## Background
A toy brand that sells through its own web shop wants a table-top teaching robot with an infrared handset, for children from three years up. The robot travels and turns, plays songs and stories, lights its eyes and answers the handset, a few keys on its body and hand gestures. Most returns of such toys come from limbs broken by forcing, lost battery lids and damage in the post.

## Goals
- Travel at 0.15 m/s or more on a table or hard floor, and turn on the spot.
- Play for 1 h on a charge, driving with sound and eyes on. The rating label is fixed at 3.7 V, 2 W.
- Obey the handset from the front, the sides and behind.
- Let a child pose the arms, and turn the head at least 40° each way. Forcing an arm must break nothing.
- Stay upright when set down facing up a 10° slope, whatever the arms' pose.

## Constraints
- Robot: at most 280 mm high, and 180 mm wide without the arms. Handset: at most 155 × 65 × 32 mm, on cells that any shop sells. Together, with cells: at most 750 g.
- Toy safety standards apply: 90 N on any part that can be gripped or pushed, a twist of 0.45 N m on head and arm joints, and battery lids that need a tool and keep their screws.
- Survive a fall of 850 mm, and a child leaning on the head with 200 N.
- Charge from the brand's existing USB lead: 5 V, 0.5 A, 3.5 × 1.35 mm barrel plug.
- Indoor use.
- 100,000 sets a year. This is a cheap product, and cost weighs in every choice.
- The maker is a plastic toy moulder. Side-moving cores in its moulds must be few, and assembly is by hand with screwdrivers and small presses.

**Design reasoning**

## What a child does to it
The robot should weigh about 550 g, so a fall of 850 mm brings 0.55 × 9.81 × 0.85 = 4.6 J. The lean of 200 N is some 37 times its weight and sizes hips and axles. The 90 N pull sizes the arms. An hour at 2 W needs 2 Wh.

## Sliding instead of walking
Legs that walk and steer need several driven joints, which a cheap toy can't pay for. One driven wheel with a steering castor needs a single motor but can't turn on the spot. I put one driven wheel in each foot, 105 mm apart, with a free roller 49.5 mm ahead of it. Running both wheels drives the robot, running them against each other turns it, and pulsing them in turn makes it waddle. The legs are fixed.

A 130-size brushed motor gives 9,000 rpm and 2.5 mN m at stall. A worm would reach the ratio in one stage, but it would lock when a child pushes the robot. Three spur stages of module 0.5 (37/10, 37/10 and 35/10) give 47.9:1. On 30 mm tyres that is 9,000 / 47.9 / 60 × π × 0.03 = 0.295 m/s unloaded. With 70% efficiency a wheel stalls at 84 mN m. At a quarter of that it still runs at about 0.22 m/s, with 2.8 N of thrust from both wheels, half the robot's weight.

The bridge limits each motor to 0.15 V / 0.39 Ω = 0.38 A, or 32 mN m at the wheel. The tyre should slip at about 23 mN m, which spares the teeth.

## Not falling on its back
The head is high and the feet are short. The wheel sits 17 mm behind the hips, and a heel reaches 28 mm further back, 2 mm off the floor. It catches the robot after atan(2/28) = 4°. A heel touching the floor would lift the driven wheels on any ramp; this one leaves them down up to about 4°. The controller ramps speed over 0.3 s, 1.0 m/s², against an estimated 1.7 at which the toes lift.

## From head to floor
A screwed hip would need driver access inside the belly. Instead each inner foot half has a hollow peg, 18 × 10.5 mm, that slides sideways into the open torso front. The torso's back closes the seat and locks a lug at the peg's tip, and the motor lead runs through the peg. With 100 N a foot, the moment at the torso wall is 100 × 15.5 = 1,550 N mm, and the peg sees 6 MPa.

If the child leans back, the wheels take all of it. The head is 118 mm wide and the wheels are 105 mm apart, so a child leaning on its edge can put all 200 N on one. The axle then sees about 1,080 N mm beside its collar. At 2 mm, the size of the gear pins, that would be 1,380 MPa; at 2.5 mm it is 1,080 / 1.53 = 706 MPa. Soft steel would still bend, so it is boron steel hardened to 32 HRC, which yields near 900 MPa. Its knurl must leave a core above 2.3 mm to stay below that.

The head turns on a hollow 26 mm neck whose flange is trapped between the head halves. A greased silicone ring gives friction. A lug stops the turn at 45° each way, so nine wires through the bore aren't wrung. Under 0.45 N m the lug meets its rib with about 25 N.

## Arms that give way
Driven arms would add two gear trains that a forcing child could strip. An end stop at a hand-posed shoulder would take the leverage of the whole arm. So the shoulder has no stop: an acetal leaf clicks in 36 notches at about 0.05 N m, and a forced arm clicks on round. Elbows turn 30° and wrists 90° each way, held by greased rings. The elbow's friction is estimated at 0.02 N m, less than the shoulder's click, so the elbow bends first.

A pull of 90 N along the arm puts 45 N on each 4 mm elbow trunnion: 45 × 2 / 6.28 = 14 MPa. The shoulder journal sees 7 MPa. Across the arm, with the upper arm held and the elbow at its stop some 10 mm from the pivot, 90 N at the wrist puts 90 × 49.5 / 10 = 446 N on the two trunnions. That is 71 MPa, too much for ABS: they must grow, or the stop move out.

## Seeing hands and handset
Two emitters and two receivers for gestures sit behind an infrared-passing bar on the belly. A black shroud with barriers up to the bar's skin keeps emitted light from leaking straight across. A receiver on the belly can't see a handset behind the robot, so a third one sits under a strip on the crown.

## Two supplies, two lids
One 3.7 V, 0.6 Ah lithium polymer cell holds 2.2 Wh. It lies in the back, with switch and charge socket above it. The handset takes two AA cells side by side; end to end they would need over 100 mm of length and a lid as long. Each lid hooks in by a tongue and has one M2.5 screw. The screw's 1.8 mm waist turns freely in the lid's tapped web and its thread can't fall back through.

## What the moulds ask for
At 100,000 a year moulds pay for themselves on every plastic piece but the eye films and the cell's foam pad, which are die-cut. Shells are ABS, mostly 1.5 to 2 mm thick, split so that bosses and openings form as the mould opens. Only the neck, the upper arms and the inner foot halves need moving side cores. Gearcases, compound gears, rollers, journals and click leaves are acetal, for sliding and spring. Pinions, output gears and hubs are nylon, because they are pressed on knurled steel and mustn't split. The five chest keys are one moulding on thin straps, so there is one piece to place. The handset's eleven keys are one silicone mat with carbon pills. Cell contacts are stamped, and the axles are cold headed with their collars.

Motors, cells, speaker, pins, rings and inserts are bought. There are 48 tapping screws in two sizes, 2.6 × 8 and 2.2 × 6.5.

## Closing it with the leads in
Drives go into the outer foot halves, then the feet close and take their covers. The torso front lies on its face and receives keys, bar, shroud and board. Feet enter from the sides; leaves, head and arms are laid in. The leads inside the head are plugged in before it closes, and all others while the torso lies open, but the leads from the back, drawn 60 to 70 mm long, are too short for it to lie beside the shoulder. With the back on the socket's side they must all grow, the switch's past 2 × 57 + 25 = 139 mm. Six screws close the back. The same six open it for repair. A new cell needs them too: it lies behind its own lid, but its lead plugs into the main board.

## Check against the brief
- **Size:** met. The robot is 248 mm high (limit 280) and 160 mm wide over the foot covers (180); the handset is 136 × 59 × 27.6 mm (155 × 65 × 32).
- **Mass:** met on estimate, 656 g of 750.
- **Speed:** met by calculation, 0.22 m/s against 0.15 under a load well above rolling drag.
- **Turning on the spot:** to be tested, since the toe rollers must skid sideways.
- **Play time and rating:** to be tested. 2.2 Wh at 2 W is 1.1 h, but at a quarter of stall the motors alone take 2 × 0.25 A × 3.7 V = 1.9 W. With sound and eyes on, the hour needs a lighter drag than that, and an aged cell may still miss it. If the measured drag is higher, it must be cut: a larger cell would save the hour but not the 2 W rating.
- **Head turn:** met, 45° each way against 40°.
- **Posing the arms:** shoulder, elbow and wrist all move by hand; whether worn rings still hold a pose is to be tested.
- **Forced arms:** missed at the elbow's stop; to be tested on the click and over its life. Acetal relaxes under constant preload, so the click will soften.
- **10° slope:** to be tested. The estimate is 11° with the arms at their worst.
- **90 N, 0.45 N m and 200 N:** missed at the elbow's trunnions in a pull across the arm. The other pieces worked above hold by calculation if both feet share the lean evenly, and the axle, with a core above 2.3 mm, also holds a lean that is all over one foot. What such a lean does to the other pieces, and the rest of each load path, such as the neck's seat, the wheel bearings, the stops of elbows and wrists, and the glued, staked, screwed and snapped joints, are to be tested.
- **850 mm fall:** to be tested.
- **Handset from all sides:** to be tested.
- **Battery lids and charging lead:** met, by captive screws and a 3.5 × 1.35 mm socket for 5 V, 0.5 A.
- **Assembly:** visor, badge, hands, microphone, cell pad and the crown's foil and receiver also need glue, and the handset's contacts and emitter solder; the maker has yet to agree.
- **Cost:** not costed.

Three more weak spots stay open. A half-lowered arm with its elbow bent down can meet the foot cover; one of them must be cut back. A ramp that starts at more than about 4° can lift the driven wheels; the buyer must say whether that matters. Each handset contact depends on its solder joint at the board to carry the leaf's bending, about 2 N at 9 mm. On a tail 1.2 mm wide that would be 18 / 0.008 = 2,250 MPa, far beyond its steel. So the tail is 5 mm wide, in a slot in the board, and sees 18 / 0.0333 = 540 MPa; the leaf's shoulders beside it set its depth. Solder creeps under lasting load, so the bay's end wall must be brought up to back the leaf.

design.py (build123d, millimetres) builds the pieces and their assembly, and ends with product, the parts list, where each made piece names the folder of its shop programs. Its other words: bodies: what moves as one, the first standing still; joins: how the copies of a body hold; joints: a tree, each at 0 in the pose drawn; stops: copies that meet at the end of a range; couples: gears, screws, belts and cables; rolls: how it runs on the floor; cables: drawn only; order: each copy with the way it comes from, and how far; show: about six seconds of the product at work; along: threaded on before the wire is fixed; beside: lies by the product; bends: pressed aside as the other moves; yearly: how many are made in a year; spec: the ratings, loads, sizes and flows of such a product; drives: what moves each axis. Part 1 of 3:

FILE: design.py
"""Infrared teaching robot with its handset: moulded shells, a geared motor in each foot, neck and arms posed by hand."""
import math
from functools import cache

from build123d import *


CUT = Mode.SUBTRACT

# Mouldings and screws
WALL, THIN, RIB = 2.0, 1.5, 1.3
LIP_H, LIP_IN, GROOVE_IN = 1.2, 1.05, 0.95
GAP, DRAFT, SHUT_DRAFT, NAIL_NOTCH = 0.2, 0.7, 3, 6
BIG_D, BIG_L, BIG_HEAD, BIG_PILOT, BIG_CLEAR, BIG_BOSS, BIG_WELL = 2.6, 8, (4.9, 2.16), 2.05, 2.9, 5.2, 5.4
SMALL_D, SMALL_L, SMALL_HEAD, SMALL_PILOT, SMALL_CLEAR, SMALL_BOSS, SMALL_WELL = 2.2, 6.5, (4.2, 1.83), 1.7, 2.5, 4.4, 4.7
WELL_WALL, WELL_FLOOR = 1.2, 1.8
STAKE_D, STAKE_HOLE, STAKE_HEAD_D, STAKE_HEAD_H = 2.6, 2.9, 4.4, 1.2
CORD, SQUEEZED = 1.5, 1.2  # friction rings
CAPTIVE_D, CAPTIVE_PITCH, CAPTIVE_L, CAPTIVE_HEAD, CAPTIVE_WAIST = 2.5, 0.45, 8, (5, 2.1), (1.8, 5)  # the waisted screw of each battery lid
INSERT_D, INSERT_L, INSERT_SUNK, INSERT_BOSS, TONGUE = 3.5, 4, 3.3, 6.4, (10, 2.2, 1.3)

# Head: X across, Y up from its centre, Z out of the seam
HEAD_Z, HEAD_W, HEAD_H, HEAD_FULL = 197, 118, 100, (5.5, 4.6)
HEAD_BACK, HEAD_BACK_R, HEAD_TAPER, HEAD_TOP_TAPER, JAW_TAPER = 46, 18, 9, 3, 0.03
FACE_Z, FACE_Y, FACE_R_UP, FACE_R_ACROSS = 33, -17, 145, 350
VISOR_Y, VISOR_W, VISOR_H, VISOR_FULL, VISOR_FLARE, VISOR_T = 6.7, 110, 78, (4.8, 3.3), 0.045, 1.6
VISOR_SEAT, VISOR_LUG, LUG_D, WINDOW_PLAY = VISOR_T + THIN, 7, 6, 0.15
LEDGE_W, LEDGE_T = 12.5, 1.8  # all round the window, under the baffle
BAFFLE_STAKES = [(s * x, y) for x, y in ((22, 41), (36, -24)) for s in (1, -1)]
HEAD_SCREWS, HEAD_JOINT = [(s * x, y) for x, y in ((42, 34), (27, -41)) for s in (1, -1)], 8
EYE_X, EYE_Y, EYE_W, EYE_H, EYE_R, EYE_LEDGE, DIFFUSER_T = 27, 8, 18.5, 24, 6, 1.2, 0.5
EYE_BOARD, EYE_BOARD_Z, EYE_SCREWS = (80, 30), 15, [(0, EYE_Y + 9), (0, EYE_Y - 9)]
EYE_PLUGS = {"harness": (-13, -1), "speaker": (11, -1), "microphone": (21, -1), "touch": (11, 17), "receiver": (-13, 17)}
BOARD_T, HOLE_D, PLUG_H, HARNESS_PITCH = 1.2, 2.4, 4, 1.25
MIC_Y, MIC_Z, MIC_D, MIC_H, PINHOLE = -39, 26, 6, 2.7, 1.6
SPEAKER_D, SPEAKER_H, MAGNET_D, CLAMP_X, CLAMP_W, CLAMP_T = 36, 5.5, 16, 24.5, 9, 1.5
CLAMP_PIP, CLAMP_PRELOAD = 3, 0.4
SLOT_PITCH, SLOT_W, SLOT_LENGTHS = 4, 1.6, (16, 24, 28, 30, 28, 24, 16)
CROWN_W, CROWN_L, CROWN_PROUD, CROWN_FLANGE, CROWN_RIB_X = 39, 16, 1.3, 1.5, 12
CROWN_DEEP = 2.7
FOIL, FOIL_R, FOIL_NOTCH = (32, 11, 0.2), 1.5, (9, 8.5)
RECEIVER, RECEIVER_Y, LENS_D = (5, 7, 2.8), 1, 4  # for the handset, under the crown strip
EAR_Y, EAR_BACK, EAR_D, EAR_RING_D, EAR_CAP_D = -4, 9, 52, 44, 27
EAR_BASE_H, EAR_FLOOR, EAR_RING_H, EAR_CAP_H, EAR_SKIRT_R = 5.3, 6.4, 8, 10, 20
EAR_KEY, EAR_FLANGE, EAR_FLANGE_T = (2 * EAR_BACK - 0.8, 9.6), 17.5, 2.4

# Neck: Z up from the underside of the head
NECK_Z = HEAD_Z - HEAD_H / 2
COLLAR_W, COLLAR_L, COLLAR_H, NECK_TAB = 49, 34, 6.7, (3.5, 20, 1.8)
NECK_D, NECK_FLANGE_D, NECK_LUG_R, NECK_SWING = 26, 31, 19.5, 45
NECK_FLANGE_Z = WALL + 0.1 + SQUEEZED
NECK_WALL = 2.4  # of the flange and the tube under it

# Torso: X across, Y up from the crease of the chest, Z out of the seam; profiles are (Y, Z, radius)
TORSO_Z, TORSO_DRAFT = 100, 2
SHOULDER_W, WAIST_W, BELLY_Z, FLANK_BEVEL, SHIELD_BEVEL = 45, 38, 23.5, 3.5, 1.2
FLANK = [(WAIST_W, -60), (WAIST_W, -24, 30), (SHOULDER_W, 18, 30), (SHOULDER_W, 60)]
SHIELD = [(30.5, -60), (32, 0, 20), (40, 27, 30), (40, 60)]
FLANK_PROFILE = [(-43.2, -10), (42.7, -10), (41.6, 21.2, 9), (-42.1, 21.2, 19)]
CHEST_PROFILE = [(-45.35, -10), (44.85, -10), (43.7, 22.3, 11), (18, 25.8, 90), (0, BELLY_Z, 6), (-44.2, BELLY_Z, 21)]
BACK_PROFILE = [(-45.35, -10), (44.85, -10), (43.7, BELLY_Z, 11), (-44.2, BELLY_Z, 21)]
TORSO_SCREWS, TORSO_JOINT = [(s * x, y) for x, y in ((8, -35), (27.5, 34), (35, 6)) for s in (1, -1)], 5
NECK_RIBS, NECK_RIB_H = (-19, -9, 9, 19), 3.5
KEYS_Y, KEY_PROUD = 21.3, 0.7
KEY_GUIDE, KEY_SEAT, WEB_T, STRAP, RAIL_X, RAIL_W, RAIL_LEG_Y = (35, 29), 20.2, 1.1, 0.95, 19.6, 1.8, 5
KEY_MIDDLE = [(-5.2, -4.7, 2.5), (5.2, -4.7, 2.5), (5.2, 4.7, 2.5), (-5.2, 4.7, 2.5)]
KEY_TOP = [(-6.8, 6.3, 0.6), (-3.5, 7.3, 4), (3.5, 7.3, 4), (6.8, 6.3, 0.6), (16.6, 13, 0.6), (-16.6, 13, 0.6)]
KEY_SIDE = [(8.1, -3.2, 1), (15.7, -8.6, 0.6), (15.7, 8.6, 0.6), (8.1, 3.2, 1)]
KEY_SWITCHES = [(x, KEYS_Y + y) for x, y in ((0, 0), (0, 10), (0, -10), (12, 0), (-12, 0))]
SWITCH_ROOM, SWITCH_H, SWITCH_TRAVEL = (8, 5.6), 3.8, 0.45  # PTS647 tact switch
BADGE_X, BADGE_Y, BADGE_W, BADGE_H, BADGE_PROUD, BADGE_PEG = 28.5, 28.5, 15, 14, 1.0, (30, 26.5)
BAR_Y, BAR_W, BAR_H, BAR_PROUD, BAR_FLANGE = -16, 57.5, 5.4, 0.7, (54, 9, 1.2)
SHROUD_CELLS, SHROUD_H, SHROUD_PEG_X = [(-19, 9), (-7, 12.4), (7, 12.4), (19, 9)], 11, 25
BAR_SKIN, BAR_WALL, EMITTER_SLOT, BARRIER_X, BARRIER_W = 1.3, 1.2, (4, 2.8), 14.3, 3.4
MAIN_BOARD_Z = 13.2
MAIN_BOARD = [(18.5, -24, 1), (18.5, -21.5, 1), (27, -21.5, 1), (27, 29.5, 1), (24, 29.5, 1), (24, 35.2, 1)]
MAIN_PLUGS = {"head": (0, 30), "switch": (12, 19), "socket": (-12, 19), "cell": (-20.5, 7), "left": (15, -17), "right": (-15, -17)}
KEY_POST_X = 23
MAIN_SCREWS = [(s * KEY_POST_X, y) for y in (KEYS_Y, -5) for s in (1, -1)]
CELL, BAY, BAY_Y, BAY_FLOOR, BAY_SCREW_X, DIMPLE_H = (42, 30, 6), (55, 31.5), -5, 15, 23.5, 3.5  # 603040 cell
PAD, PAD_R, CELL_X, CELL_ROOM = (30, 20, 1.5), 3, -3, 43.6
BAY_WINDOW = (6, 9, 23, 4.8)  # passes the cell's plug
PANEL_Y, SWITCH_X, SOCKET_X, PANEL_Z, PANEL_PITCH, EAR_T = 24, -12, 12, 16, 15, 0.5
KNOB, KNOB_TRAVEL = (3, 9), 3
HIP_X, HIP_Z, HIP_W, HIP_H, HIP_LUG, HIP_RIB, HIP_PLAY = 17.5, 68, 18, 10.5, (2, 6.5, 2), 1.5, 0.08  # a hollow peg that passes the motor's plug

# Arms: the ball of the shoulder, then X along the forearm from the elbow
SHOULDER_Z, BALL_X, BALL_R, SPLAY, UPPER_ARM, STUB_D = 127.5, 57.5, 13, 41, 23, 11
RAISED, ELBOW_BENT, WRIST_TURNED = 45, {"left": 0, "right": -11}, {"left": -9, "right": 4}
ELBOW_SWING, WRIST_SWING = 30, 90
JOURNAL_D, JOURNAL_KEY, DETENT_R, DETENT_NOTCHES, DETENT_DEPTH, DETENT_X, KEY_ANGLE = 12, 5.2, 10, 36, 0.45, 35.7, 45
INNER_BEARING_X = 34.5
PAWL, PAWL_X, PAWL_Z, PAWL_PRELOAD, NOSE_R, NOSE_ANGLE = (24, 5, 1.2), 38.3, 11.1, 0.37, 0.3, 35
STUB_CORE, STUB_POCKET = (7.8, 0, 5.6, 10.3), [(17, -2.5, 1), (25.8, -2.5, 1), (25.8, 2.5, 1), (17, 2.5, 1)]
TRUNNION_D, TRUNNION_Z, ELBOW_PAD_D, ELBOW_SQUEEZED = 4, 8.5, 8, 1.1
FOREARM_REAR, FOREARM_FRONT, FOREARM_WALL, FOREARM_R = -6, 39.5, 1.8, 2.6
FOREARM_SIDE = [(FOREARM_REAR, -13.3), (18, -20.6, 66), (FOREARM_FRONT, -16), (FOREARM_FRONT, 16), (18, 20.6, 66), (FOREARM_REAR, 13.3)]
FOREARM_PLAN = [(FOREARM_REAR - 1, -8), (FOREARM_FRONT + 1, -8), (FOREARM_FRONT + 1, 16.3), (18, 17, 110), (FOREARM_REAR - 1, 10)]
FOREARM_LINES, FOREARM_SCREW, FOREARM_PINS, LINE = (4, 26.5), 14.5, [(28, 12), (28, -12)], (0.5, 0.3)
TIE_T, TIE_Z = 0.9, 3  # a web ties the screw's boss to both sides, so that the halves keep the elbow's ring squeezed
WRIST_D, WRIST_FLANGE_D, WRIST_LUG, WRIST_FLANGE_T = 8, 12.4, (9, 4), 2
HAND_MIDDLE = [(0, -9, 0.8), (9, -8.5), (11, -15.5, 0.8), (18.5, -17, 0.8), (27.5, -2.5, 0.8), (17.8, 10.9, 0.8), (0, 10.3, 0.8)]
HAND_OUTER = [(0, -9, 0.8), (8.8, -8.5, 0.5), (9.5, -4), (10.5, -12.5, 0.8), (17, -13.5, 0.8), (24, -1, 0.8), (17, 9.7, 0.8), (0, 9.5, 0.8)]
FINGER_ROOM = [(x, y, 2.5 * len(r)) for x, y, *r in HAND_MIDDLE]
PALM_ROOM = [(0, -9, 2.5), (8.8, -8.5, 2.5), (9.3, -4), (9.7, -4), *[(x, y, 2.5) for x, y, _ in HAND_OUTER[3:]]]
THUMB = [(1.5, -6.5, 0.8), (7, -7.5, 0.8), (9, -1.5, 0.8), (9.5, 7, 0.8), (1.5, 6, 0.8)]
FINGER_H, HAND_H, THUMB_H, HAND_PINS, PIN_D = 6.2, 14, 15.3, [(5.5, 2.5), (16, -1)], 2

# Feet: X to the rear, Y up from the floor, Z out of the seam
FOOT_X, FOOT_W, FOOT_R, SOLE = 52.5, 25, 9, 2
FOOT_PROFILE = [(-47, SOLE, 16), (37, SOLE, 14), (37, 41, 12), (22.7, 75.5, 10), (-32.7, 75.5, 10), (-47, 41, 12)]
TOE, TOE_W = [(-48.2, 35.2), (-50.7, 21.3, 1), (-40.8, SOLE, 1), (-28, SOLE), (-28, 35.2)], 18
HEEL, HEEL_W = [(22, SOLE), (45, SOLE, 1), (45, 10, 3), (35, 20), (22, 20)], 10  # a long heel, level with the sole, catches the robot when it rocks back
TOE_RIBS, TOE_RIB = [(13.8, 14.5), (8.2, 16)], (2.6, 1.2)
PANEL, PANEL_DEPTH = [(-37.5, 14.5, 3), (27, 14.5, 3), (27, 40, 3), (18, 62, 3), (-28.5, 62, 3), (-37.5, 40, 3)], 1.5
TRIM_X, TRIM_Y, TRIM_SPAN, TRIM_OVAL, TRIM_BAR, TRIM_H = -6, 31.7, 19, (17.5, 22.5), 14, 3
LEG = [(-29.5, 10, 5), (-18, 10, 3), (2, 40, 1.5), (20, 12, 3), (31, 12, 4), (33, 27, 12), (16.5, 53.3, 4), (-13.5, 53.3, 4), (-33, 26, 14)]
LEG_W = 38
BELLY_ROOM = [(-23.9, 54.6, 21.5), (60, 54.6), (60, 90), (-23.9, 90)]  # open to the rear, where the back of the torso slides on
HIP_FACE = FOOT_X - WAIST_W - GAP
FOOT_SCREWS, FOOT_JOINT = [(-39.5, 16.5), (-29.5, 60), (26.5, 46.5)], 6
COVER_PROFILE = [(-49.2, 20), (39.2, 20), (38.9, 41.5, 8), (24, 77.5, 12), (-34, 77.5, 12), (-48.9, 41.5, 8)]
COVER_HEM, COVER_W, COVER_R, COVER_WALL, COVER_BEVEL = 35.5, 27.5, 5, 1.8, 6.5
COVER_OUTER_NOTCH = [(-41.5, 30), (28, 30), (16.5, 58.5, 2), (-30, 58.5, 2)]
COVER_INNER_NOTCH = [(-42, 30), (33, 30), (20, 54, 2), (-29, 54, 2)]
COVER_SCREW, SHELF_Y = -20.5, 66

# Drive: X from the axle toward the motor, Z as in the foot
WHEEL_D, WHEEL_W, RIM_D, TYRE_STRETCH, TREADS, AXLE_Y, DRIVE_LEAN = 30, 8, 24, 0.6, 30, 17, 40
ROLLER_D, ROLLER_W, ROLLER_Y, ROLLER_PIN = 14, 8, -32.5, 16
MODULE, PINION_TEETH, WHEEL_TEETH, OUTPUT_TEETH, SHIFT, PINION_ADDENDUM = 0.5, 10, 37, 35, 0.3, 0.9
SHAFT_D, SHAFT_TIGHT, SHAFT_FREE = 2, 1.95, 2.12
AXLE_D, AXLE_TIGHT, AXLE_FREE = 2.5, 2.45, 2.62  # carries a child's whole lean on one wheel
GEAR_PIN, PIN_SEAT, PIN_FLOOR = 12, 2.03, 0.7  # the gear pins also dowel the lid to the base
STAGE = MODULE * (PINION_TEETH + WHEEL_TEETH) / 2
SECOND_X = MODULE * (PINION_TEETH + OUTPUT_TEETH) / 2
FIRST_X, MOTOR_X = SECOND_X + STAGE, SECOND_X + 2 * STAGE
RATIO = (WHEEL_TEETH / PINION_TEETH) ** 2 * OUTPUT_TEETH / PINION_TEETH
CASE_Z, CASE_TOP, CASE_WALL, CASE_R, CASE_NOSE_R = 5, 16, 1.1, 11.3, 10.55
CASE_SCREWS, CASE_MOUNTS = [(31, 14.4), (31, -14.4)], [(15, 15.2), (15, -15.2)]
GEAR_Z, GEAR_T, SMALL_GEAR_T, OUTPUT_T, PINION_T = 7, 2, 3.4, 3, 5
FIRST_Z, PINION_Z = GEAR_Z + SMALL_GEAR_T - 1, GEAR_Z + SMALL_GEAR_T
AXLE_Z, AXLE_L, COLLAR_D, PIN_END = -4.5, 23.5, 3.5, 0.2
MOTOR_D, MOTOR_FLATS, MOTOR_L, MOTOR_BOSS, MOTOR_TAIL, CRADLE_H = 20.1, 15.1, 25, 6.15, 2.3, 12  # 130-size motor
SHAFT_L, SHAFT_OUT, HOOK_W, HOOK_T, BARB, CRUSH_D, CRUSH = 38, 9.4, 4, 1.4, 0.7, 1.2, 0.03
MOTOR_RPM, MOTOR_STALL, STALL_AMPS, GEAR_YIELD = 9000, 0.0025, 1.0, 0.7
SENSE_VOLTS, SENSE_OHMS = 0.15, 0.39  # the bridge chops each motor's current at their quotient

# Handset, lying on its back: X across, Y toward the nose, Z up; outlines are right halves
HANDSET_AT = (150, -85, 0)
HANDSET = [(9, 0, 16), (15.5, 6, 8), (24.7, 32, 6), (21.2, 44.3, 3), (24, 70, 8), (29.3, 86, 12), (22.6, 124.3, 6), (6.2, 136), (6.2, 129.6)]
HANDSET_SEAM, HANDSET_TOP = 18, 26
INLAY = [(0, 24.6, 1), (15, 32.5, 1), (18, 69.5, 1), (24, 86, 1), (19, 117.5, 1), (7.3, 126.4, 1)]
INLAY_Z, INLAY_T, INLAY_LEDGE, DISC_Y, DISC_D = 24.4, 1.8, 1.5, 97.6, 12.6
TAIL_PANEL, TAIL_HOLE, TAIL_DISC, NOSE_STEP, DISC_MOAT = [(0, 3.5, 2), (8, 7.5, 1), (15.5, 28.5, 0.5), (0, 19.5, 1)], 22, 11.5, 12.4, 0.6
SIDE_STEPS = [[(23.2, 111, 0.6), (27.3, 88.5, 0.6), (34, 88.5), (34, 115)], [(26.2, 85, 0.6), (22.4, 72, 0.6), (30, 69), (34, 85)],
              [(18, 27.5, 0.6), (13, 13, 0.6), (24, 8), (30, 27.5)]]
HANDSET_KEYS = {  # outline, and the pill under it
    "top": ([(8.6, 100.2, 0.5), (18.6, 100.2, 0.8), (15.5, 114.7, 1), (12.3, 117.5, 1), (9.3, 115.6, 1), (9.3, 112.2, 0.5), (1.9, 112.2, 0.8), (1.9, 106.2, 0.5), (7, 104.6, 6)], (12.5, 107)),
    "upper": ([(2, 79.6, 0.8), (20.2, 86, 0.8), (19.6, 94.8, 0.8), (8.6, 94.8, 0.5), (7, 90.6, 6), (2, 89, 0.5)], (12.5, 89)),
    "side": ([(8.5, 65.7, 0.8), (13.6, 66.7, 0.8), (18, 80.9, 0.8), (8.5, 77.7, 0.8)], (12, 73)),
    "play": ([(0, 62.6, 0.8), (4.4, 64.2, 0.8), (4.4, 75.8, 0.8), (0, 74.6, 0.8), (-4.4, 75.8, 0.8), (-4.4, 64.2, 0.8)], (0, 69)),
    "turn": ([(1.9, 48.7, 0.8), (12.6, 51.8, 0.8), (13.3, 61.6, 0.8), (1.9, 57.5, 0.8)], (7.5, 55)),
    "volume": ([(5, 30.3, 0.8), (11, 33.2, 0.8), (12, 48, 0.8), (1.9, 43.6, 0.8), (1.9, 35, 0.8), (5, 34.8, 0.5)], (7, 39.5)),
}
PILLS = sorted({(s * x, y) for _, (x, y) in HANDSET_KEYS.values() for s in (1, -1)})
KEY_TOP_Z, KEY_TRAVEL, KEY_FOOT, SKIRT = 27.6, 0.7, 1.4, 1
SKIRT_T, KEY_ROOF, VENT_W, VENT_H = 0.6, 1.8, 1, 0.3  # shallow skirts for keys of 2 to 3 N in silicone of 50 Shore, and air channels under the mat
EMITTER_ROOM = (3.5, 122.2)  # the corner of the notch in board and mat
HANDSET_BOARD = [(12, 26, 2), (16.5, 34, 2), (17.5, 69, 2), (22, 86, 2), (17, 118, 2), (11, 125, 1), (EMITTER_ROOM[0], 125, 0.6), (*EMITTER_ROOM, 0.6)]
HANDSET_BOARD_Z, HANDSET_BOARD_T, MAT_T, PILL_D, PILL_T = 18.25, 1.6, 1.0, 3.6, 0.5
KEYPAD_POSTS = [(0, 116), (0, DISC_Y), (9, 62.9), (-9, 62.9), (0, 46)]
INLAY_SCREWS, TAIL_SCREW, EMITTER_Y = [(7.2, 121.3), (-7.2, 121.3), (0, 30.5)], (0, 11), 122.7
AA_D, AA_L, AA_X, AA_Y, AA_Z = 14.3, 50.3, 7.4, 73.5, 9  # IEC R6 cells
AA_BAY, DOOR, DOOR_SCREW_Y, AA_PIP, AA_PLAY, AA_STOP_X = (30, 55.4), (31, 72), 31.8, 1.2, 0.4, 4.9
CONTACT_T, CONTACT_W, CONTACT_TAIL, CONTACT_R = 0.2, 6, (5, 1.5), 1.3
CONTACT_RUNS, CONTACT_BENDS, CONTACT_Y = (2.4, 6.2, 3), (22, -52), 27.1


# Sketches and features. An outline is a list of corners (x, y, radius), anticlockwise.
def tan(angle):
    return math.tan(math.radians(angle))


def polar(r, angle):
    return r * math.cos(math.radians(angle)), r * math.sin(math.radians(angle))


def both(half):
    """The whole outline from its right half."""
    return [*half, *[(-x, *rest) for x, *rest in reversed(half) if x]]


def rect(w, h, r=0, x=0, y=0):
    return [(x + i * w / 2, y + j * h / 2, r) for i, j in ((-1, -1), (1, -1), (1, 1), (-1, 1))]


def span(x0, x1, y0, y1):
    return rect(abs(x1 - x0), abs(y1 - y0), 0, (x0 + x1) / 2, (y0 + y1) / 2)


def outline(corners, inset=0, z=0):
    """The closed wire through the rounded corners, moved inward by inset."""
    points, turns, edges = [Vector(c[0], c[1], z) for c in corners], [], []
    for k, corner in enumerate(corners):
        u, v = (points[k] - points[k - 1]).normalized(), (points[(k + 1) % len(points)] - points[k]).normalized()
        at = points[k] + Vector(-u.Y - v.Y, u.X + v.X) * (inset / (1 + u.dot(v)))
        r = max(corner[2] - math.copysign(1, u.cross(v).Z) * inset, 0.1) if len(corner) > 2 and corner[2] else 0
        half = math.acos(u.dot(v)) / 2
        turns.append((at - u * r * math.tan(half), at + (v - u).normalized() * r * (1 / math.cos(half) - 1), at + v * r * math.tan(half), r))
    for before, (start, middle, end, r) in zip([turns[-1], *turns], turns):
        if (start - before[2]).length > 1e-6:
            edges.append(Edge.make_line(before[2], start))
        if r:
            edges.append(Edge.make_three_point_arc(start, middle, end))
    return Wire(edges)


def sketch(corners, inset=0, z=0):
    return Face(outline(corners, inset, z))


def oval(w, h, x=0, y=0, z=0):
    return Face(Wire(Edge.make_ellipse(w / 2, h / 2, Plane((x, y, z)))))


def slab(corners, z0, z1, draft=0, inset=0):
    """An extrusion that has its outline at z0 and narrows toward z1."""
    face, way = sketch(corners, inset), Vector(0, 0, abs(z1 - z0))
    solid = Solid.extrude_taper(face, way, draft) if draft else Solid.extrude(face, way)
    return Pos(0, 0, z0) * (solid if z1 > z0 else solid.mirror(Plane.XY))


def rib(corners, tip, root, draft=DRAFT, inset=0):
    """An extrusion that has its outline at the tip and grows toward its root."""
    return slab(corners, root, tip, draft, inset - abs(root - tip) * tan(draft))


def post(x, y, d, tip, root, draft=DRAFT):
    """A boss, or the pin that cores a hole: d across at the tip."""
    plane, h = Plane((x, y, tip), x_dir=(1, 0, 0), z_dir=(0, 0, root - tip)), abs(root - tip)
    return Solid.make_cone(d / 2, d / 2 + h * tan(draft), h, plane) if draft else Solid.make_cylinder(d / 2, h, plane)


def hole(x, y, d, z0, z1):
    return post(x, y, d, z0, z1, 0)


def pilot(x, y, d, mouth, end):
    """A deep cored hole for a screw or a pin: d across 2 mm in, and drafted."""
    return post(x, y, d - 2 * (abs(end - mouth) - 2) * tan(DRAFT), end, mouth)


def rod(start, way, d, length):
    return Solid.make_cylinder(d / 2, length, Plane(start, z_dir=way))


def section(corners):
    """The half section (radius, height) of a round piece, to be revolved about Z."""
    return Plane.XZ * sketch(corners)


def sector(r0, r1, middle, angle, z0, z1):
    return Rot(0, 0, middle - angle / 2) * Solid.revolve(section(span(r0, r1, z0, z1)), angle, Axis.Z)


def loop(points):
    return Wire([Edge.make_spline([Vector(*p) for p in points], periodic=True, parameters=list(range(len(points) + 1)))])


def skin(*bands):
    """A solid from lofted bands of closed wires, with flat ends."""
    faces = [face for band in bands for face in Shell.make_loft(band, ruled=len(band) == 2).faces()]
    return Solid(Shell([Face(bands[0][0]), *faces, Face(bands[-1][-1])]))


def blend(start, corner, end, steps=6):
    """Rings that round the corner between two rings."""
    mix = lambda t: [[(1 - t) ** 2 * a + 2 * t * (1 - t) * b + t * t * c for a, b, c in zip(*p)] for p in zip(start, corner, end)]
    return [loop(mix(k / steps)) for k in range(steps + 1)]


def sharp(solid, edge):
    a, b = (f.normal_at(edge @ 0.5) for f in solid.faces() if edge in f.edges())
    return a.dot(b) < 0.99


def seam(solid):
    return solid.faces().filter_by(Plane.XY).sort_by(Axis.Z)[0]


def lip(body):
    """The tongue that stands on one half shell."""
    return Solid.extrude(seam(body(LIP_IN)), (0, 0, -LIP_H))


def groove(body):
    """The rebate that takes the tongue in the other half."""
    return Solid.extrude(Pos(0, 0, -1) * seam(body(GROOVE_IN)), (0, 0, LIP_H + GAP + 1))


def wells(places, joint, top, d=BIG_WELL, more=0, floor=WELL_FLOOR):
    """The rooms of sunk screw heads in a half whose bosses reach past the seam by joint; more grows them into their walls."""
    return [post(x, y, d + 2 * more, floor * (1 - more / WELL_WALL) - joint, top) for x, y in places]


def stake(x, y, root, seat, staked):
    """A peg from root down through its seat."""
    if staked:
        return [post(x, y, STAKE_D, seat, root), hole(x, y, STAKE_HEAD_D, seat, seat - STAKE_HEAD_H)]
    spare = STAKE_HEAD_H * (STAKE_HEAD_D / STAKE_D) ** 2
    return [post(x, y, STAKE_D - 2 * spare * tan(DRAFT), seat - spare, root)]


def mirrored(part, about=Plane.XY):
    with BuildPart() as other:
        add(part.mirror(about))
    return other.part


# Head
def oblong(w, top, bottom, full, y=0, flare=0, count=56):
    """Points round a full oval; full is its squareness above and below, flare widens its upper end."""
    points = []
    for k in range(count):
        c, s = polar(1, 360 * (k + 0.5) / count - 90)
        n = full[s < 0]
        r = (abs(c) ** n + abs(s) ** n) ** (-1 / n)
        points.append((w / 2 * r * c * (1 + flare * r * s), y + (top + bottom) / 2 * r * s + (top - bottom) / 2))
    return points


def head_ring(inset, back=0):
    """The outline of the head at its seam, or so far behind it."""
    side, top, bottom = (inset + back * tan(a) for a in (HEAD_TAPER, HEAD_TOP_TAPER, 1))
    return oblong(HEAD_W - 2 * side, HEAD_H / 2 - top, HEAD_H / 2 - bottom, (HEAD_FULL[0], HEAD_FULL[1] - JAW_TAPER * back))


def visor_ring(inset):
    return oblong(VISOR_W - 2 * inset, VISOR_H / 2 - inset, VISOR_H / 2 - inset, VISOR_FULL, VISOR_Y, VISOR_FLARE)


def at_height(ring, z):
    return [(x, y, z) for x, y in ring]


def face_z(x, y, depth=0):
    """Height of the doubly curved face, or of a layer under it."""
    reach = FACE_R_ACROSS - FACE_R_UP + math.sqrt((FACE_R_UP - depth) ** 2 - (y - FACE_Y) ** 2)
    return FACE_Z - FACE_R_ACROSS + math.sqrt(reach ** 2 - x ** 2)


@cache
def under_face(depth, reach=75):
    """All that lies behind the face, from a depth on."""
    arc = [Vector(0, y, face_z(0, y, depth)) for y in range(-reach, reach + 1, 15)]
    low = [Vector(0, y, -40) for y in (reach, -reach)]
    profile = Face(Wire([Edge.make_spline(arc), *Wire.make_polygon([arc[-1], *low, arc[0]], close=False).edges()]))
    axis = Axis((0, 0, FACE_Z - FACE_R_ACROSS), (0, 1, 0))
    return Solid.revolve(profile.rotate(axis, -20), 40, axis)


def window(inset):
    edge = loop(at_height(visor_ring(inset), 0.5)).edge()
    return Solid.extrude(Face(Wire([edge.trim(k / 4, (k + 1) / 4) for k in range(4)])), (0, 0, 50))


@cache
def head_front_body(inset, past=0):
    rim, edge = head_ring(inset), visor_ring(2.5 + inset / 2)
    widths = [math.dist(a, b) for a, b in zip(head_ring(0), visor_ring(2.5))]
    tops = [face_z(x, y, inset) for x, y in rim]
    drops = [min(0.45 * w + 3.5, 13) - inset / 2 for w in widths]
    lean = lambda p, z: (p[0] * (1 - 2 * z * tan(1) / HEAD_W), p[1] * (1 - 2 * z * tan(1) / HEAD_H), z)
    start, corner = [lean(p, z - h) for p, z, h in zip(rim, tops, drops)], [lean(p, z) for p, z in zip(rim, tops)]
    end = [(x, y, face_z(x, y, inset)) for x, y in edge]
    return skin([loop([lean(p, -past) for p in rim]), loop(start)], blend(start, corner, end), [loop(end), loop(at_height(visor_ring(20 + inset), 40 - inset))])


@cache
def head_rear_body(inset, past=0):
    ring = lambda z, more=0: at_height(head_ring(inset + more, z), z)
    start, back = ring(HEAD_BACK - HEAD_BACK_R), HEAD_BACK - inset
    return skin([loop(ring(-past)), loop(start)], blend(start, ring(back), ring(back, HEAD_BACK_R - inset)))


CROWN_CORNER = CROWN_W / 2 - CROWN_L / 2 * tan(SHUT_DRAFT)  # the ends lean for the shut-off of the head's moulds
CROWN_OUTLINE = both([(CROWN_CORNER, -CROWN_L / 2, 2), (CROWN_W / 2, 0), (CROWN_CORNER, CROWN_L / 2, 2)])


def head_notches():
    """Half of the openings for the neck and the crown strip."""
    return [rod((0, 2.6 - HEAD_H / 2, 0), (0, -1, 0), NECK_D + 0.3, 40),
            Plane.XZ * slab(CROWN_OUTLINE, 2.9 - HEAD_H / 2, -HEAD_H / 2 - 40, inset=-0.15)]


def crown_ribs():
    """Ribs with a notch that carry the flange of the crown strip."""
    top, under = HEAD_H / 2, HEAD_H / 2 - CROWN_DEEP - CROWN_FLANGE
    notch = slab(span(-30, 30, under, top + 2), -1, CROWN_L / 2 + CROWN_FLANGE + 0.3)
    return [rib(span(x - RIB / 2, x + RIB / 2, under - 2.5, top + 1), 0, 45).cut(notch) for x in (-CROWN_RIB_X, CROWN_RIB_X)]


def ear_notches(root, width=EAR_KEY[1]):
    return [rib(rect(30, width + GAP, 0, s * (HEAD_W / 2 + 9), EAR_Y), root, -3, SHUT_DRAFT) for s in (1, -1)]


def lug_z(x, y):
    return round(face_z(x, y, VISOR_LUG), 1)


@cache
def make_head_front():
    tops = [(x, y) for x, y in HEAD_SCREWS if y > 0]
    tie = lambda x, y, tip: rib(span(x - 0.8, x + 0.8, y + math.copysign(2.3, y), math.copysign(HEAD_H / 2, y)), tip, 40)
    inside = [*[post(x, y, BIG_BOSS, HEAD_JOINT, 40) for x, y in HEAD_SCREWS], *[tie(x, y, HEAD_JOINT + 1) for x, y in tops],
              *[post(x, y, LUG_D, lug_z(x, y), 40) for x, y in BAFFLE_STAKES], *[tie(x, y, lug_z(x, y)) for x, y in BAFFLE_STAKES],
              post(0, MIC_Y, MIC_D + 2.4, MIC_Z - MIC_H, 40), *crown_ribs(),
              *[rib(span(x - WALL / 2, x + WALL / 2, -HEAD_H / 2, NECK_FLANGE_Z + NECK_WALL + 0.6 - HEAD_H / 2), 0, 40) for x in (1.5 - NECK_LUG_R, NECK_LUG_R - 1.5)]]
    ledge = window(-LEDGE_T).cut(window(LEDGE_W), under_face(VISOR_SEAT + LEDGE_T))  # carries the baffle, the upper bosses and the lugs
    with BuildPart() as head:
        add(head_front_body(0))
        add(lip(head_front_body))
        add(head_front_body(WALL, 3).cut(ledge).cut(*inside), mode=CUT)
        add(window(-WINDOW_PLAY).cut(under_face(VISOR_SEAT)), mode=CUT)
        add([*head_notches(), *ear_notches(0, 2 * ear_key()[2][1] + GAP)], mode=CUT)
        add([pilot(x, y, BIG_PILOT, HEAD_JOINT, 24) for x, y in HEAD_SCREWS], mode=CUT)
        add([hole(x, y, STAKE_HOLE, 10, 32) for x, y in BAFFLE_STAKES], mode=CUT)
        add([hole(0, MIC_Y, MIC_D + 0.15, 20, MIC_Z), hole(0, MIC_Y, MIC_D - 2, 20, MIC_Z + 1.5), hole(0, MIC_Y, PINHOLE, 20, 40)], mode=CUT)
    return head.part


@cache
def make_head_rear():
    back = HEAD_BACK - WALL
    seat = post(0, 0, SPEAKER_D + 3, back - 2.5, 50).cut(hole(0, 0, SPEAKER_D + 0.4, 30, 50))
    clamp_bosses = [post(x, 0, SMALL_BOSS, back - SPEAKER_H, 50) for x in (-CLAMP_X, CLAMP_X)]
    with BuildPart() as head:
        add(head_rear_body(0))
        add(head_rear_body(WALL, 3).cut(seat, *clamp_bosses, *crown_ribs(), *wells(HEAD_SCREWS, HEAD_JOINT, 50, more=WELL_WALL)), mode=CUT)
        add(wells(HEAD_SCREWS, HEAD_JOINT, 0, more=WELL_WALL))
        add(groove(head_rear_body).cut(head_rear_body(WALL + 0.1, 3)), mode=CUT)
        add([*head_notches(), *ear_notches(EAR_BACK + EAR_KEY[0] / 2), *wells(HEAD_SCREWS, HEAD_JOINT, 50)], mode=CUT)
        add([hole(x, y, BIG_CLEAR, -20, 0) for x, y in HEAD_SCREWS], mode=CUT)
        add([hole(x, 0, SMALL_PILOT, 30, back + 0.5) for x in (-CLAMP_X, CLAMP_X)], mode=CUT)
        for k, length in enumerate(SLOT_LENGTHS):  # speaker slots
            extrude(sketch(rect(length, SLOT_W, SLOT_W / 2, 0, (k - len(SLOT_LENGTHS) // 2) * SLOT_PITCH), z=back - 1), WALL + 2, mode=CUT)
    return head.part


@cache
def make_visor():
    with BuildPart() as visor:
        add(window(0) & under_face(0))
        add(under_face(VISOR_T), mode=CUT)
    return visor.part


def eye_place(x):
    """Where a diffuser lies: along the face, just under the visor."""
    z, step = face_z(x, EYE_Y, VISOR_T + DIFFUSER_T + 0.75), 0.01
    across = Vector(step, 0, face_z(x + step, EYE_Y) - face_z(x, EYE_Y))
    up = Vector(0, step, face_z(x, EYE_Y + step) - face_z(x, EYE_Y))
    return Plane((x, EYE_Y, z), x_dir=across, z_dir=across.cross(up)).location


@cache
def make_eye_baffle(staked=True):
    eyes = {x: rect(EYE_W, EYE_H, EYE_R, x, EYE_Y) for x in (-EYE_X, EYE_X)}
    with BuildPart() as baffle:
        add(window(0.1) & under_face(VISOR_T))
        add(under_face(VISOR_SEAT).cut(*[rib(eye, EYE_BOARD_Z, 36, inset=-0.6) for eye in eyes.values()], *[post(x, y, SMALL_BOSS, EYE_BOARD_Z, 36) for x, y in EYE_SCREWS]), mode=CUT)
        for x, eye in eyes.items():
            add(slab(eye, 10, 40, DRAFT, EYE_LEDGE - 0.45), mode=CUT)
            add(slab(eye, 10, 40, inset=-0.15) & eye_place(x) * slab(rect(40, 40), 0, 10), mode=CUT)
        add([pilot(x, y, SMALL_PILOT, EYE_BOARD_Z, face_z(x, y, VISOR_SEAT)) for x, y in EYE_SCREWS], mode=CUT)
        for x, y in BAFFLE_STAKES:
            add(stake(x, y, face_z(x, y, VISOR_SEAT - THIN / 2), lug_z(x, y), staked))
    return baffle.part


def make_eye_diffuser():
    with BuildPart() as diffuser:
        with BuildSketch():
            RectangleRounded(EYE_W, EYE_H, EYE_R)
        extrude(amount=DIFFUSER_T)
    return diffuser.part


def board(corners, thickness, holes):
    with BuildPart() as plate:
        extrude(sketch(corners), thickness)
        add([hole(x, y, d, 0, thickness) for x, y, d in holes], mode=CUT)
    return plate.part


EYE_BOARD_OUTLINE, EYE_BOARD_HOLES = rect(*EYE_BOARD, 2, 0, EYE_Y), [(x, y, HOLE_D) for x, y in EYE_SCREWS]


def make_eye_board():
    return board(EYE_BOARD_OUTLINE, BOARD_T, EYE_BOARD_HOLES)


def make_speaker_clamp():
    """A leaf across the speaker; its pip is drawn into the magnet by its preload."""
    with BuildPart() as clamp:
        with BuildSketch():
            SlotCenterToCenter(2 * CLAMP_X, CLAMP_W)
            Circle(MAGNET_D / 2 + 1.5)
            with GridLocations(2 * CLAMP_X, 0, 2, 1):
                Circle(SMALL_CLEAR / 2, mode=CUT)
        extrude(amount=-CLAMP_T)
        with BuildSketch():
            Circle(MAGNET_D / 2 + 1.5)
            Circle(MAGNET_D / 2 + GAP, mode=CUT)
        extrude(amount=1.2)
        add(post(0, 0, CLAMP_PIP, CLAMP_PRELOAD, 0))
    return clamp.part


def make_crown_strip():
    """Z up from the top of the head."""
    with BuildPart() as strip:
        extrude(sketch(CROWN_OUTLINE, -CROWN_FLANGE, -CROWN_DEEP), -CROWN_FLANGE)
        extrude(sketch(CROWN_OUTLINE, z=-CROWN_DEEP), CROWN_DEEP + CROWN_PROUD, taper=1)
        fillet(strip.edges().group_by(Axis.Z)[-1], 0.8)
        add(slab(CROWN_OUTLINE, -CROWN_DEEP - CROWN_FLANGE, CROWN_PROUD - THIN, 1, THIN - 0.1), mode=CUT)
        for s in (1, -1):  # cheeks for the receiver
            add(rib(span(s * (RECEIVER[0] / 2 + 0.08), s * (RECEIVER[0] / 2 + 1.08), RECEIVER_Y - RECEIVER[1] / 2, CROWN_L / 2 - 1), -CROWN_DEEP - 1, 0))
    return strip.part


FOIL_OUTLINE = both([(FOIL[0] / 2, -FOIL[1] / 2, FOIL_R), (FOIL[0] / 2, FOIL[1] / 2, FOIL_R), (FOIL_NOTCH[0] / 2, FOIL[1] / 2, 0.5), (FOIL_NOTCH[0] / 2, FOIL[1] / 2 - FOIL_NOTCH[1], 0.5)])


def make_touch_foil():
    with BuildPart() as foil:
        extrude(sketch(FOIL_OUTLINE), FOIL[2])
    return foil.part


def ear_key(r=0):
    """The wedge that fills the notch in the head, wider toward the face."""
    x, y = EAR_KEY[0] / 2, EAR_KEY[1] / 2
    wide = y + EAR_KEY[0] * tan(SHUT_DRAFT)
    return [(-x, -y, r), (x, -wide, r), (x, wide, r), (-x, y, r)]


def make_ear_base():
    """Z out of the tapered side of the head, X toward the face."""
    r, top = EAR_D / 2, EAR_BASE_H - THIN
    front = Pos(EAR_BACK, 0, GAP) * Rot(0, HEAD_TAPER, 0) * slab(span(0, 40, -30, 30), 0, 20)
    with BuildPart() as base:
        revolve(section([(SMALL_BOSS / 2 + 0.15, top), (r - 4.7, top, 1.5), (r - 1.6, 1.3, 1), (r - 1.5, GAP), (r, GAP), (r - 0.1, 2, 2.5), (r - 4, EAR_BASE_H, 2), (SMALL_BOSS / 2 + 0.15, EAR_BASE_H)]), Axis.Z)
        skirt = post(0, 0, 2 * EAR_SKIRT_R, -4, top + 0.5).cut(post(0, 0, 2 * (EAR_SKIRT_R - RIB), top + 1, -4))
        add(skirt & front.fuse(slab(rect(60, 60), GAP, 20)))
        add(slab(ear_key(), top - 2, top, inset=-RIB).cut(slab(ear_key(), 0, top, inset=-0.1)))
    return base.part


def make_ear_ring():
    r, cap, floor = EAR_RING_D / 2, EAR_CAP_D / 2 + 0.15, EAR_FLOOR
    with BuildPart() as ring:
        revolve(section([(SMALL_BOSS / 2 + 0.15, EAR_BASE_H), (cap + 1.2, EAR_BASE_H), (cap + 1.5, EAR_RING_H - 1.4), (r - 4, EAR_BASE_H + 0.6), (r - 3, EAR_BASE_H), (r, EAR_BASE_H),
                         (r - 0.3, EAR_BASE_H + 1.3, 1), (cap + 2, EAR_RING_H, 6), (cap, EAR_RING_H, 0.3), (cap, floor), (SMALL_BOSS / 2 + 0.15, floor)]), Axis.Z)
    return ring.part


def make_ear_cap():
    r, floor = EAR_CAP_D / 2, EAR_FLOOR
    with BuildPart() as cap:
        revolve(section([(0, EAR_CAP_H - 1.3), (4, EAR_CAP_H - 1.3, 30), (r - 1.3, EAR_RING_H - 0.8), (r - 1.3, floor), (r, floor), (r, EAR_RING_H + 0.3, 0.8), (4.2, EAR_CAP_H, 32), (0, EAR_CAP_H)]), Axis.Z)
        add(post(0, 0, SMALL_BOSS, EAR_BASE_H - THIN, EAR_CAP_H - 0.8))
        add(hole(0, 0, SMALL_PILOT, 0, EAR_CAP_H - 1.3), mode=CUT)
    return cap.part


EAR_SCREW_Z = EAR_BASE_H - THIN - 2.2


def make_ear_retainer():
    top, under = EAR_BASE_H - THIN, -WALL - 0.15
    with BuildPart() as retainer:
        extrude(sketch(rect(EAR_KEY[0], EAR_FLANGE, 1), z=under), -EAR_FLANGE_T)
        extrude(sketch(ear_key(1), z=under), top - under, taper=DRAFT)
        add(rib(ear_key(3), EAR_SCREW_Z, under - EAR_FLANGE_T, inset=WALL + GAP), mode=CUT)
        add(hole(0, 0, SMALL_CLEAR, 0, top), mode=CUT)
    return retainer.part


@cache
def make_neck():
    flange = NECK_FLANGE_Z + NECK_WALL
    with BuildPart() as neck:
        extrude(oval(COLLAR_W, COLLAR_L), -COLLAR_H)
        with BuildSketch(Plane.XY.offset(-COLLAR_H)):  # the tabs under the torso's top wall
            Ellipse(COLLAR_W / 2 + NECK_TAB[0], COLLAR_L / 2 + NECK_TAB[0])
            Rectangle(2 * COLLAR_W, NECK_TAB[1], mode=Mode.INTERSECT)
        extrude(amount=NECK_TAB[2])
        revolve(section([(0, 0), (NECK_D / 2, 0), (NECK_D / 2, NECK_FLANGE_Z), (NECK_FLANGE_D / 2, NECK_FLANGE_Z), (NECK_FLANGE_D / 2, flange, 0.5), (0, flange)]), Axis.Z)
        add(sector(NECK_D / 2, NECK_LUG_R, 90, 180 - 2 * NECK_SWING, NECK_FLANGE_Z, flange))
        loft([oval(COLLAR_W - 3.4, COLLAR_L - 3.4, z=-COLLAR_H), oval(COLLAR_W - 3.6, COLLAR_L - 3.6, z=-1.8)], mode=CUT)
        add(post(0, 0, NECK_D - 2 * NECK_WALL, flange, -2), mode=CUT)
        for s in (1, -1):  # the seam at each side of the collar
            add(slab(rect(2 * LINE[1], LINE[0], 0, s * COLLAR_W / 2), NECK_TAB[2] - COLLAR_H, 0), mode=CUT)
    return neck.part


# Torso
def band(profile, inset):
    return Plane.YZ * slab(profile, -60, 60, inset=inset)


def bevelled(front, profile, inset, bevel):
    """Front view and side view cut from one another, with a bevel where they meet."""
    solid = (slab(both(front), -6, 30, TORSO_DRAFT, inset - 6 * tan(TORSO_DRAFT)) & band(profile, inset)).solid()
    edges = [e for e in solid.edges() if e.bounding_box().max.Z > -5 and abs(e.center().X) > 20 and sum(abs(f.normal_at().X) > 0.5 for f in solid.faces() if e in f.edges()) == 1]
    return solid.chamfer(bevel, None, edges) if bevel else solid


@cache
def torso_body(inset, past=0, front=True):
    flank = bevelled(FLANK, FLANK_PROFILE, inset, FLANK_BEVEL - 0.6 * inset)
    shield = bevelled([(x + 0.8, *rest) for x, *rest in SHIELD], CHEST_PROFILE if front else BACK_PROFILE, inset, SHIELD_BEVEL * (inset == 0))
    return (flank.fuse(shield) & slab(rect(200, 200), -past, 40)).solid()


def torso_rear_body(inset, past=0):
    return torso_body(inset, past, False)


def shoulder_bores():
    return [rod((s * (INNER_BEARING_X - RIB), SHOULDER_Z - TORSO_Z, 0), (s, 0, 0), JOURNAL_D + GAP, 50) for s in (1, -1)]


def hip_notch(s, x0, x1, draft):
    """Half of the seat of a hip's peg from x0 to x1; the peg tapers inward."""
    play = HIP_PLAY - max(WAIST_W - x1, 0) * tan(DRAFT)
    return rib(rect(x1 - x0, HIP_H + 2 * play, 0, s * (x0 + x1) / 2, HIP_Z - TORSO_Z), HIP_W / 2 + play, -3, draft)


def torso_notches():
    """Half of the openings for neck, shoulders and hips."""
    neck = Plane.XZ * Solid.extrude(oval(COLLAR_W + 0.4, COLLAR_L + 0.4, z=TORSO_Z + COLLAR_H - NECK_Z), (0, 0, -40))
    return [neck, *shoulder_bores(), *[hip_notch(s, WAIST_W - 6, 80, SHUT_DRAFT) for s in (1, -1)]]


def torso_ribs():
    """What both halves share inside: webs that tie the neck's collar and the upper screws to the top wall, and the inner bearings of shoulders and hips."""
    collar, shoulder, hip, lug = NECK_Z - COLLAR_H - TORSO_Z, SHOULDER_Z - TORSO_Z, HIP_Z - TORSO_Z, HIP_X + HIP_LUG[0] + GAP
    ribs = [rib(span(x - RIB / 2, x + RIB / 2, collar - NECK_RIB_H, 50), 0, 28) for x in NECK_RIBS]
    ribs += [rib(span(x - RIB / 2, x + RIB / 2, y + 2, 50), NECK_TAB[1] / 2, 28) for x, y in TORSO_SCREWS if y > shoulder]
    for s in (1, -1):
        ribs += [rib(span(s * (INNER_BEARING_X - RIB / 2), s * (INNER_BEARING_X + RIB / 2), shoulder - PAWL[0] / 2 - 1.5, 50), 0, 28),
                 rib(span(s * lug, s * (lug + HIP_RIB), -50, MAIN_BOARD[1][1] - 0.6), 0, 28).cut(hip_notch(s, HIP_X, lug + HIP_RIB + 1, DRAFT)),
                 rib(span(s * (lug + 1), s * WAIST_W, hip - RIB / 2, hip + RIB / 2), HIP_W / 2 + 0.4, 28)]
    return ribs


def chest_keys():
    """Outlines of the middle, top, bottom and two side keys."""
    turned = lambda key, s: [(s * x, KEYS_Y + s * y, r) for x, y, r in key]
    return [turned(KEY_MIDDLE, 1), turned(KEY_TOP, 1), turned(KEY_TOP, -1), turned(KEY_SIDE, 1), turned(KEY_SIDE, -1)]


def pawl_seats(s):
    """The two slotted ledges that carry the ends of a pawl."""
    y, (length, width, thick) = SHOULDER_Z - TORSO_Z, PAWL
    slot = slab(rect(width + 0.3, length + 0.4, 0, s * PAWL_X, y), 0, PAWL_Z + thick)
    ends = [(y - length / 2 - 1.3, y - length / 2 + 1.3), (y + length / 2 - 1.3, y + length / 2 + 3)]
    return [rib(span(s * (PAWL_X - width / 2 - 1.3), s * SHOULDER_W, *end), PAWL_Z - 0.7, 26).cut(slot) for end in ends]


BAR = rect(BAR_W, BAR_H, BAR_H / 2 - 0.4, 0, BAR_Y)


@cache
def make_torso_front():
    inside = [*[post(x, y, BIG_BOSS, TORSO_JOINT, 28) for x, y in TORSO_SCREWS], *[post(x, y, SMALL_BOSS, MAIN_BOARD_Z, 28) for x, y in MAIN_SCREWS],
              rib(rect(*KEY_GUIDE, 1.5, 0, KEYS_Y), KEY_SEAT, 28), *[rib(span(s * (KEY_GUIDE[0] / 2 - 1), s * KEY_POST_X, KEYS_Y - RIB / 2, KEYS_Y + RIB / 2), KEY_SEAT, 28) for s in (1, -1)],
              *torso_ribs(), *pawl_seats(1), *pawl_seats(-1)]
    with BuildPart() as torso:
        add(torso_body(0))
        add(lip(torso_body))
        add(torso_body(WALL, 3).cut(*inside), mode=CUT)
        add(torso_notches(), mode=CUT)
        add([slab(key, KEY_SEAT, 30, DRAFT, -0.25) for key in chest_keys()], mode=CUT)
        add([slab(BAR, 20, 30, inset=-0.15), hole(*BADGE_PEG, 2.6, 20.5, 30)], mode=CUT)
        add([pilot(x, y, BIG_PILOT, TORSO_JOINT, 24) & torso_body(WALL - 0.3) for x, y in TORSO_SCREWS], mode=CUT)
        add([pilot(x, y, SMALL_PILOT, MAIN_BOARD_Z, BELLY_Z - WALL + 1.3 * (y > 0)) for x, y in MAIN_SCREWS], mode=CUT)
    return torso.part

PANEL_SCREWS = [(x + s * PANEL_PITCH / 2, PANEL_Y) for x in (SWITCH_X, SOCKET_X) for s in (1, -1)]
DOOR_SCREW_Z = 1.2 - DIMPLE_H
INSERT_Z = -DIMPLE_H - INSERT_SUNK


def cell_bay(more=0):
    return rib(rect(*BAY, 2, 0, BAY_Y), BAY_FLOOR - more, 28, 1, -more)


def torso_wells(more=0):
    return wells(TORSO_SCREWS, TORSO_JOINT, 28, more=more)


# A battery lid has its face on Z = 0, its screw toward +X and its tongue toward -X
CELL_LID = Pos(0, BAY_Y, BELLY_Z)


def insert_holes(lid, x):
    """The insert goes in from behind, so that the screw draws it against a shoulder."""
    return [lid * hole(x, 0, INSERT_D, INSERT_Z - INSERT_L - 1, INSERT_Z), lid * hole(x, 0, BIG_CLEAR, INSERT_Z, 0)]


def tongue_slot(lid, length, floor):
    """The window in the end of a bay, through which the lid's tongue reaches under the skin."""
    return lid * rib(span(-length / 2 - TONGUE[1] - 0.4, 0.6 - length / 2, -TONGUE[0] / 2 - GAP, TONGUE[0] / 2 + GAP), -WALL, floor - 2, SHUT_DRAFT)


def cell_tongue_slot():
    return tongue_slot(CELL_LID, BAY[0], BAY_FLOOR - BELLY_Z)


@cache
def make_torso_rear():
    seat, ends = BELLY_Z - DIMPLE_H, (CELL_X - CELL_ROOM / 2, CELL_X + CELL_ROOM / 2)
    inside = [cell_bay(THIN), *torso_wells(WELL_WALL), *torso_ribs(), *[post(x, y, SMALL_BOSS, PANEL_Z, 28) for x, y in PANEL_SCREWS], CELL_LID * post(BAY_SCREW_X, 0, INSERT_BOSS, INSERT_Z - INSERT_L, INSERT_Z - 1)]
    cell_stops = [span(ends[1], ends[1] + RIB, BAY_Y - BAY[1] / 2 - 0.5, BAY_Y + INSERT_BOSS / 2), *[span(-BAY[0] / 2 - 0.5, ends[0], y - RIB / 2, y + RIB / 2) for y in (BAY_Y - 10, BAY_Y + 10)]]
    with BuildPart() as torso:
        add(torso_rear_body(0))
        add(torso_rear_body(WALL, 3).cut(*inside), mode=CUT)
        add(wells(TORSO_SCREWS, TORSO_JOINT, 0, more=WELL_WALL))
        add(groove(torso_rear_body).cut(torso_rear_body(WALL + 0.1, 3)), mode=CUT)
        add([*torso_notches(), *torso_wells(), cell_bay()], mode=CUT)
        add([hole(x, y, BIG_CLEAR, -20, 10) for x, y in TORSO_SCREWS], mode=CUT)
        add([rib(corners, seat, BAY_FLOOR - 0.5) for corners in (*cell_stops, span(ends[1] + 0.5, BAY[0] / 2 + 0.5, BAY_Y - 2.8, BAY_Y + 2.8))])
        add([*insert_holes(CELL_LID, BAY_SCREW_X), cell_tongue_slot()], mode=CUT)
        add([pilot(x, y, SMALL_PILOT, PANEL_Z, BELLY_Z - 0.9) for x, y in PANEL_SCREWS], mode=CUT)
        add(rib(rect(NAIL_NOTCH, 1.8, 0.5, 0, BAY_Y - BAY[1] / 2), BELLY_Z - THIN - GAP, 28), mode=CUT)  # a nail lifts the cover here, and its gate clears
        add(slab(rect(*BAY_WINDOW[:2], 1.5, *BAY_WINDOW[2:]), 10, BAY_FLOOR + 1), mode=CUT)
        add(slab(rect(KNOB[0] + KNOB_TRAVEL + 0.8, KNOB[0] + 0.6, 0, SWITCH_X, PANEL_Y), 20, 28), mode=CUT)
        add([hole(SOCKET_X, PANEL_Y, 6.3, 20, 28), hole(0, PANEL_Y, PINHOLE, 20, 28)], mode=CUT)  # socket and charge lamp
    return torso.part


WEB_Z = KEY_SEAT - WEB_T


def chest_key(corners, x, y):
    """A hollow cap. The pip under its bridge bears on the switch at x, y, and the bridge's legs end its stroke on the board."""
    across = y != KEYS_Y
    bar = lambda length, width: rect(*((length, width) if across else (width, length)), 0, x, y)
    room, tip = SWITCH_ROOM[not across], MAIN_BOARD_Z + SWITCH_H + GAP
    with BuildPart() as key:
        add(slab(corners, WEB_Z, 30, DRAFT) & band(CHEST_PROFILE, -KEY_PROUD))
        pocket = Solid.extrude_taper(Face(outline(corners, z=WEB_Z).offset_2d(-1.1)), (0, 0, 8), DRAFT) & band(CHEST_PROFILE, THIN - KEY_PROUD)
        add(pocket.cut(rib(bar(40, RIB), WEB_Z, 30)), mode=CUT)
        add(rib(bar(room + 2.6, RIB - 0.15), MAIN_BOARD_Z + SWITCH_TRAVEL + GAP, WEB_Z).cut(slab(bar(room, 5), MAIN_BOARD_Z, tip + 0.7, DRAFT)))
        add(rib(bar(1.2, 1), tip, WEB_Z))
    return key.part


@cache
def make_chest_keys():
    """The five keys as one moulding. They hang by thin straps on two rails, which sit on the posts of the board."""
    top, side = KEY_TOP[4][1], KEY_SIDE[1][0]
    rise, reach = top + 1.5 * STRAP, side + 1.5 * STRAP
    straps = [[(1.5, top - 0.5), (1.5, rise), (RAIL_X, rise)], [(1.5, 0.5 - top), (1.5, -rise), (RAIL_X, -rise)],
              [(side - 0.5, -6.5), (reach, -6.5), (reach, 6.5), (RAIL_X, 6.5)], [(4.6, 3), (RAIL_X, 13.1)]]
    with BuildPart() as web:
        add([chest_key(corners, *at) for corners, at in zip(chest_keys(), KEY_SWITCHES)])
        for s in (1, -1):
            with BuildSketch(Plane((0, KEYS_Y, WEB_Z))):
                for path in straps:
                    for (x0, y0), (x1, y1) in zip(path, path[1:]):
                        with Locations((s * (x0 + x1) / 2, s * (y0 + y1) / 2)):
                            Rectangle(math.hypot(x1 - x0, y1 - y0) + STRAP * (x0 == x1 or y0 == y1), STRAP, rotation=math.degrees(math.atan2(y1 - y0, x1 - x0)))
            extrude(amount=STRAP)
            with BuildSketch(Plane((0, KEYS_Y, WEB_Z))):
                with Locations((s * RAIL_X, 0)):
                    Rectangle(RAIL_W, 2 * rise + STRAP)
                with Locations((s * KEY_POST_X, 0)):
                    Circle(SMALL_BOSS / 2 + 1.6)
                    Circle(SMALL_BOSS / 2 + GAP, mode=CUT)
            extrude(amount=WEB_T)
            add([post(s * RAIL_X, KEYS_Y + y, RAIL_W - 0.3, MAIN_BOARD_Z, WEB_Z) for y in (RAIL_LEG_Y, -RAIL_LEG_Y)])
    return web.part


def make_badge():
    with BuildPart() as badge:
        extrude(oval(BADGE_W, BADGE_H, BADGE_X, BADGE_Y, 15), 15)
        add(band(CHEST_PROFILE, -BADGE_PROUD), mode=Mode.INTERSECT)
        add(band(CHEST_PROFILE, -0.03), mode=CUT)
        add(hole(*BADGE_PEG, 2.5, 22.2, 25.2))
    return badge.part


BAR_SEAT = BELLY_Z - WALL


def make_belly_bar():
    under = BAR_SEAT - BAR_FLANGE[2]
    with BuildPart() as bar:
        extrude(sketch(rect(*BAR_FLANGE[:2], 1, 0, BAR_Y), z=under), BAR_FLANGE[2])
        extrude(sketch(BAR, z=under), BELLY_Z + BAR_PROUD - under, taper=DRAFT)
        fillet(bar.edges().group_by(Axis.Z)[-1], 1)
        add(slab(BAR, under, BELLY_Z + BAR_PROUD - BAR_SKIN, inset=BAR_WALL), mode=CUT)
    return bar.part


def make_sensor_shroud():
    top = BAR_SEAT - BAR_FLANGE[2]
    with BuildPart() as shroud:
        add(slab(rect(2 * SHROUD_PEG_X + 3, SHROUD_H, 1.5, 0, BAR_Y), MAIN_BOARD_Z, top, DRAFT))
        for x, width in SHROUD_CELLS:
            add(slab(rect(width, SHROUD_H - 2.4, 1, x, BAR_Y), MAIN_BOARD_Z, top - 1, DRAFT), mode=CUT)
            add(slab(rect(*(EMITTER_SLOT if abs(x) > BARRIER_X else (width - 2, BAR_H - 1.4)), 1, x, BAR_Y), top - 2, top), mode=CUT)
        for x in (-BARRIER_X, BARRIER_X):  # light barriers between emitter and receiver fill the bar's hollow up to its skin
            add(slab(rect(BARRIER_W, BAR_H - 2 * BAR_WALL - GAP, 0, x, BAR_Y), top, BELLY_Z + BAR_PROUD - BAR_SKIN))
        add([hole(x, BAR_Y, 1.8, MAIN_BOARD_Z, MAIN_BOARD_Z - BOARD_T) for x in (-SHROUD_PEG_X, SHROUD_PEG_X)])
    return shroud.part


MAIN_BOARD_HOLES = [*[(x, y, HOLE_D) for x, y in MAIN_SCREWS], *[(x, BAR_Y, 2.1) for x in (-SHROUD_PEG_X, SHROUD_PEG_X)]]


def make_main_board():
    return board(both(MAIN_BOARD), BOARD_T, MAIN_BOARD_HOLES)
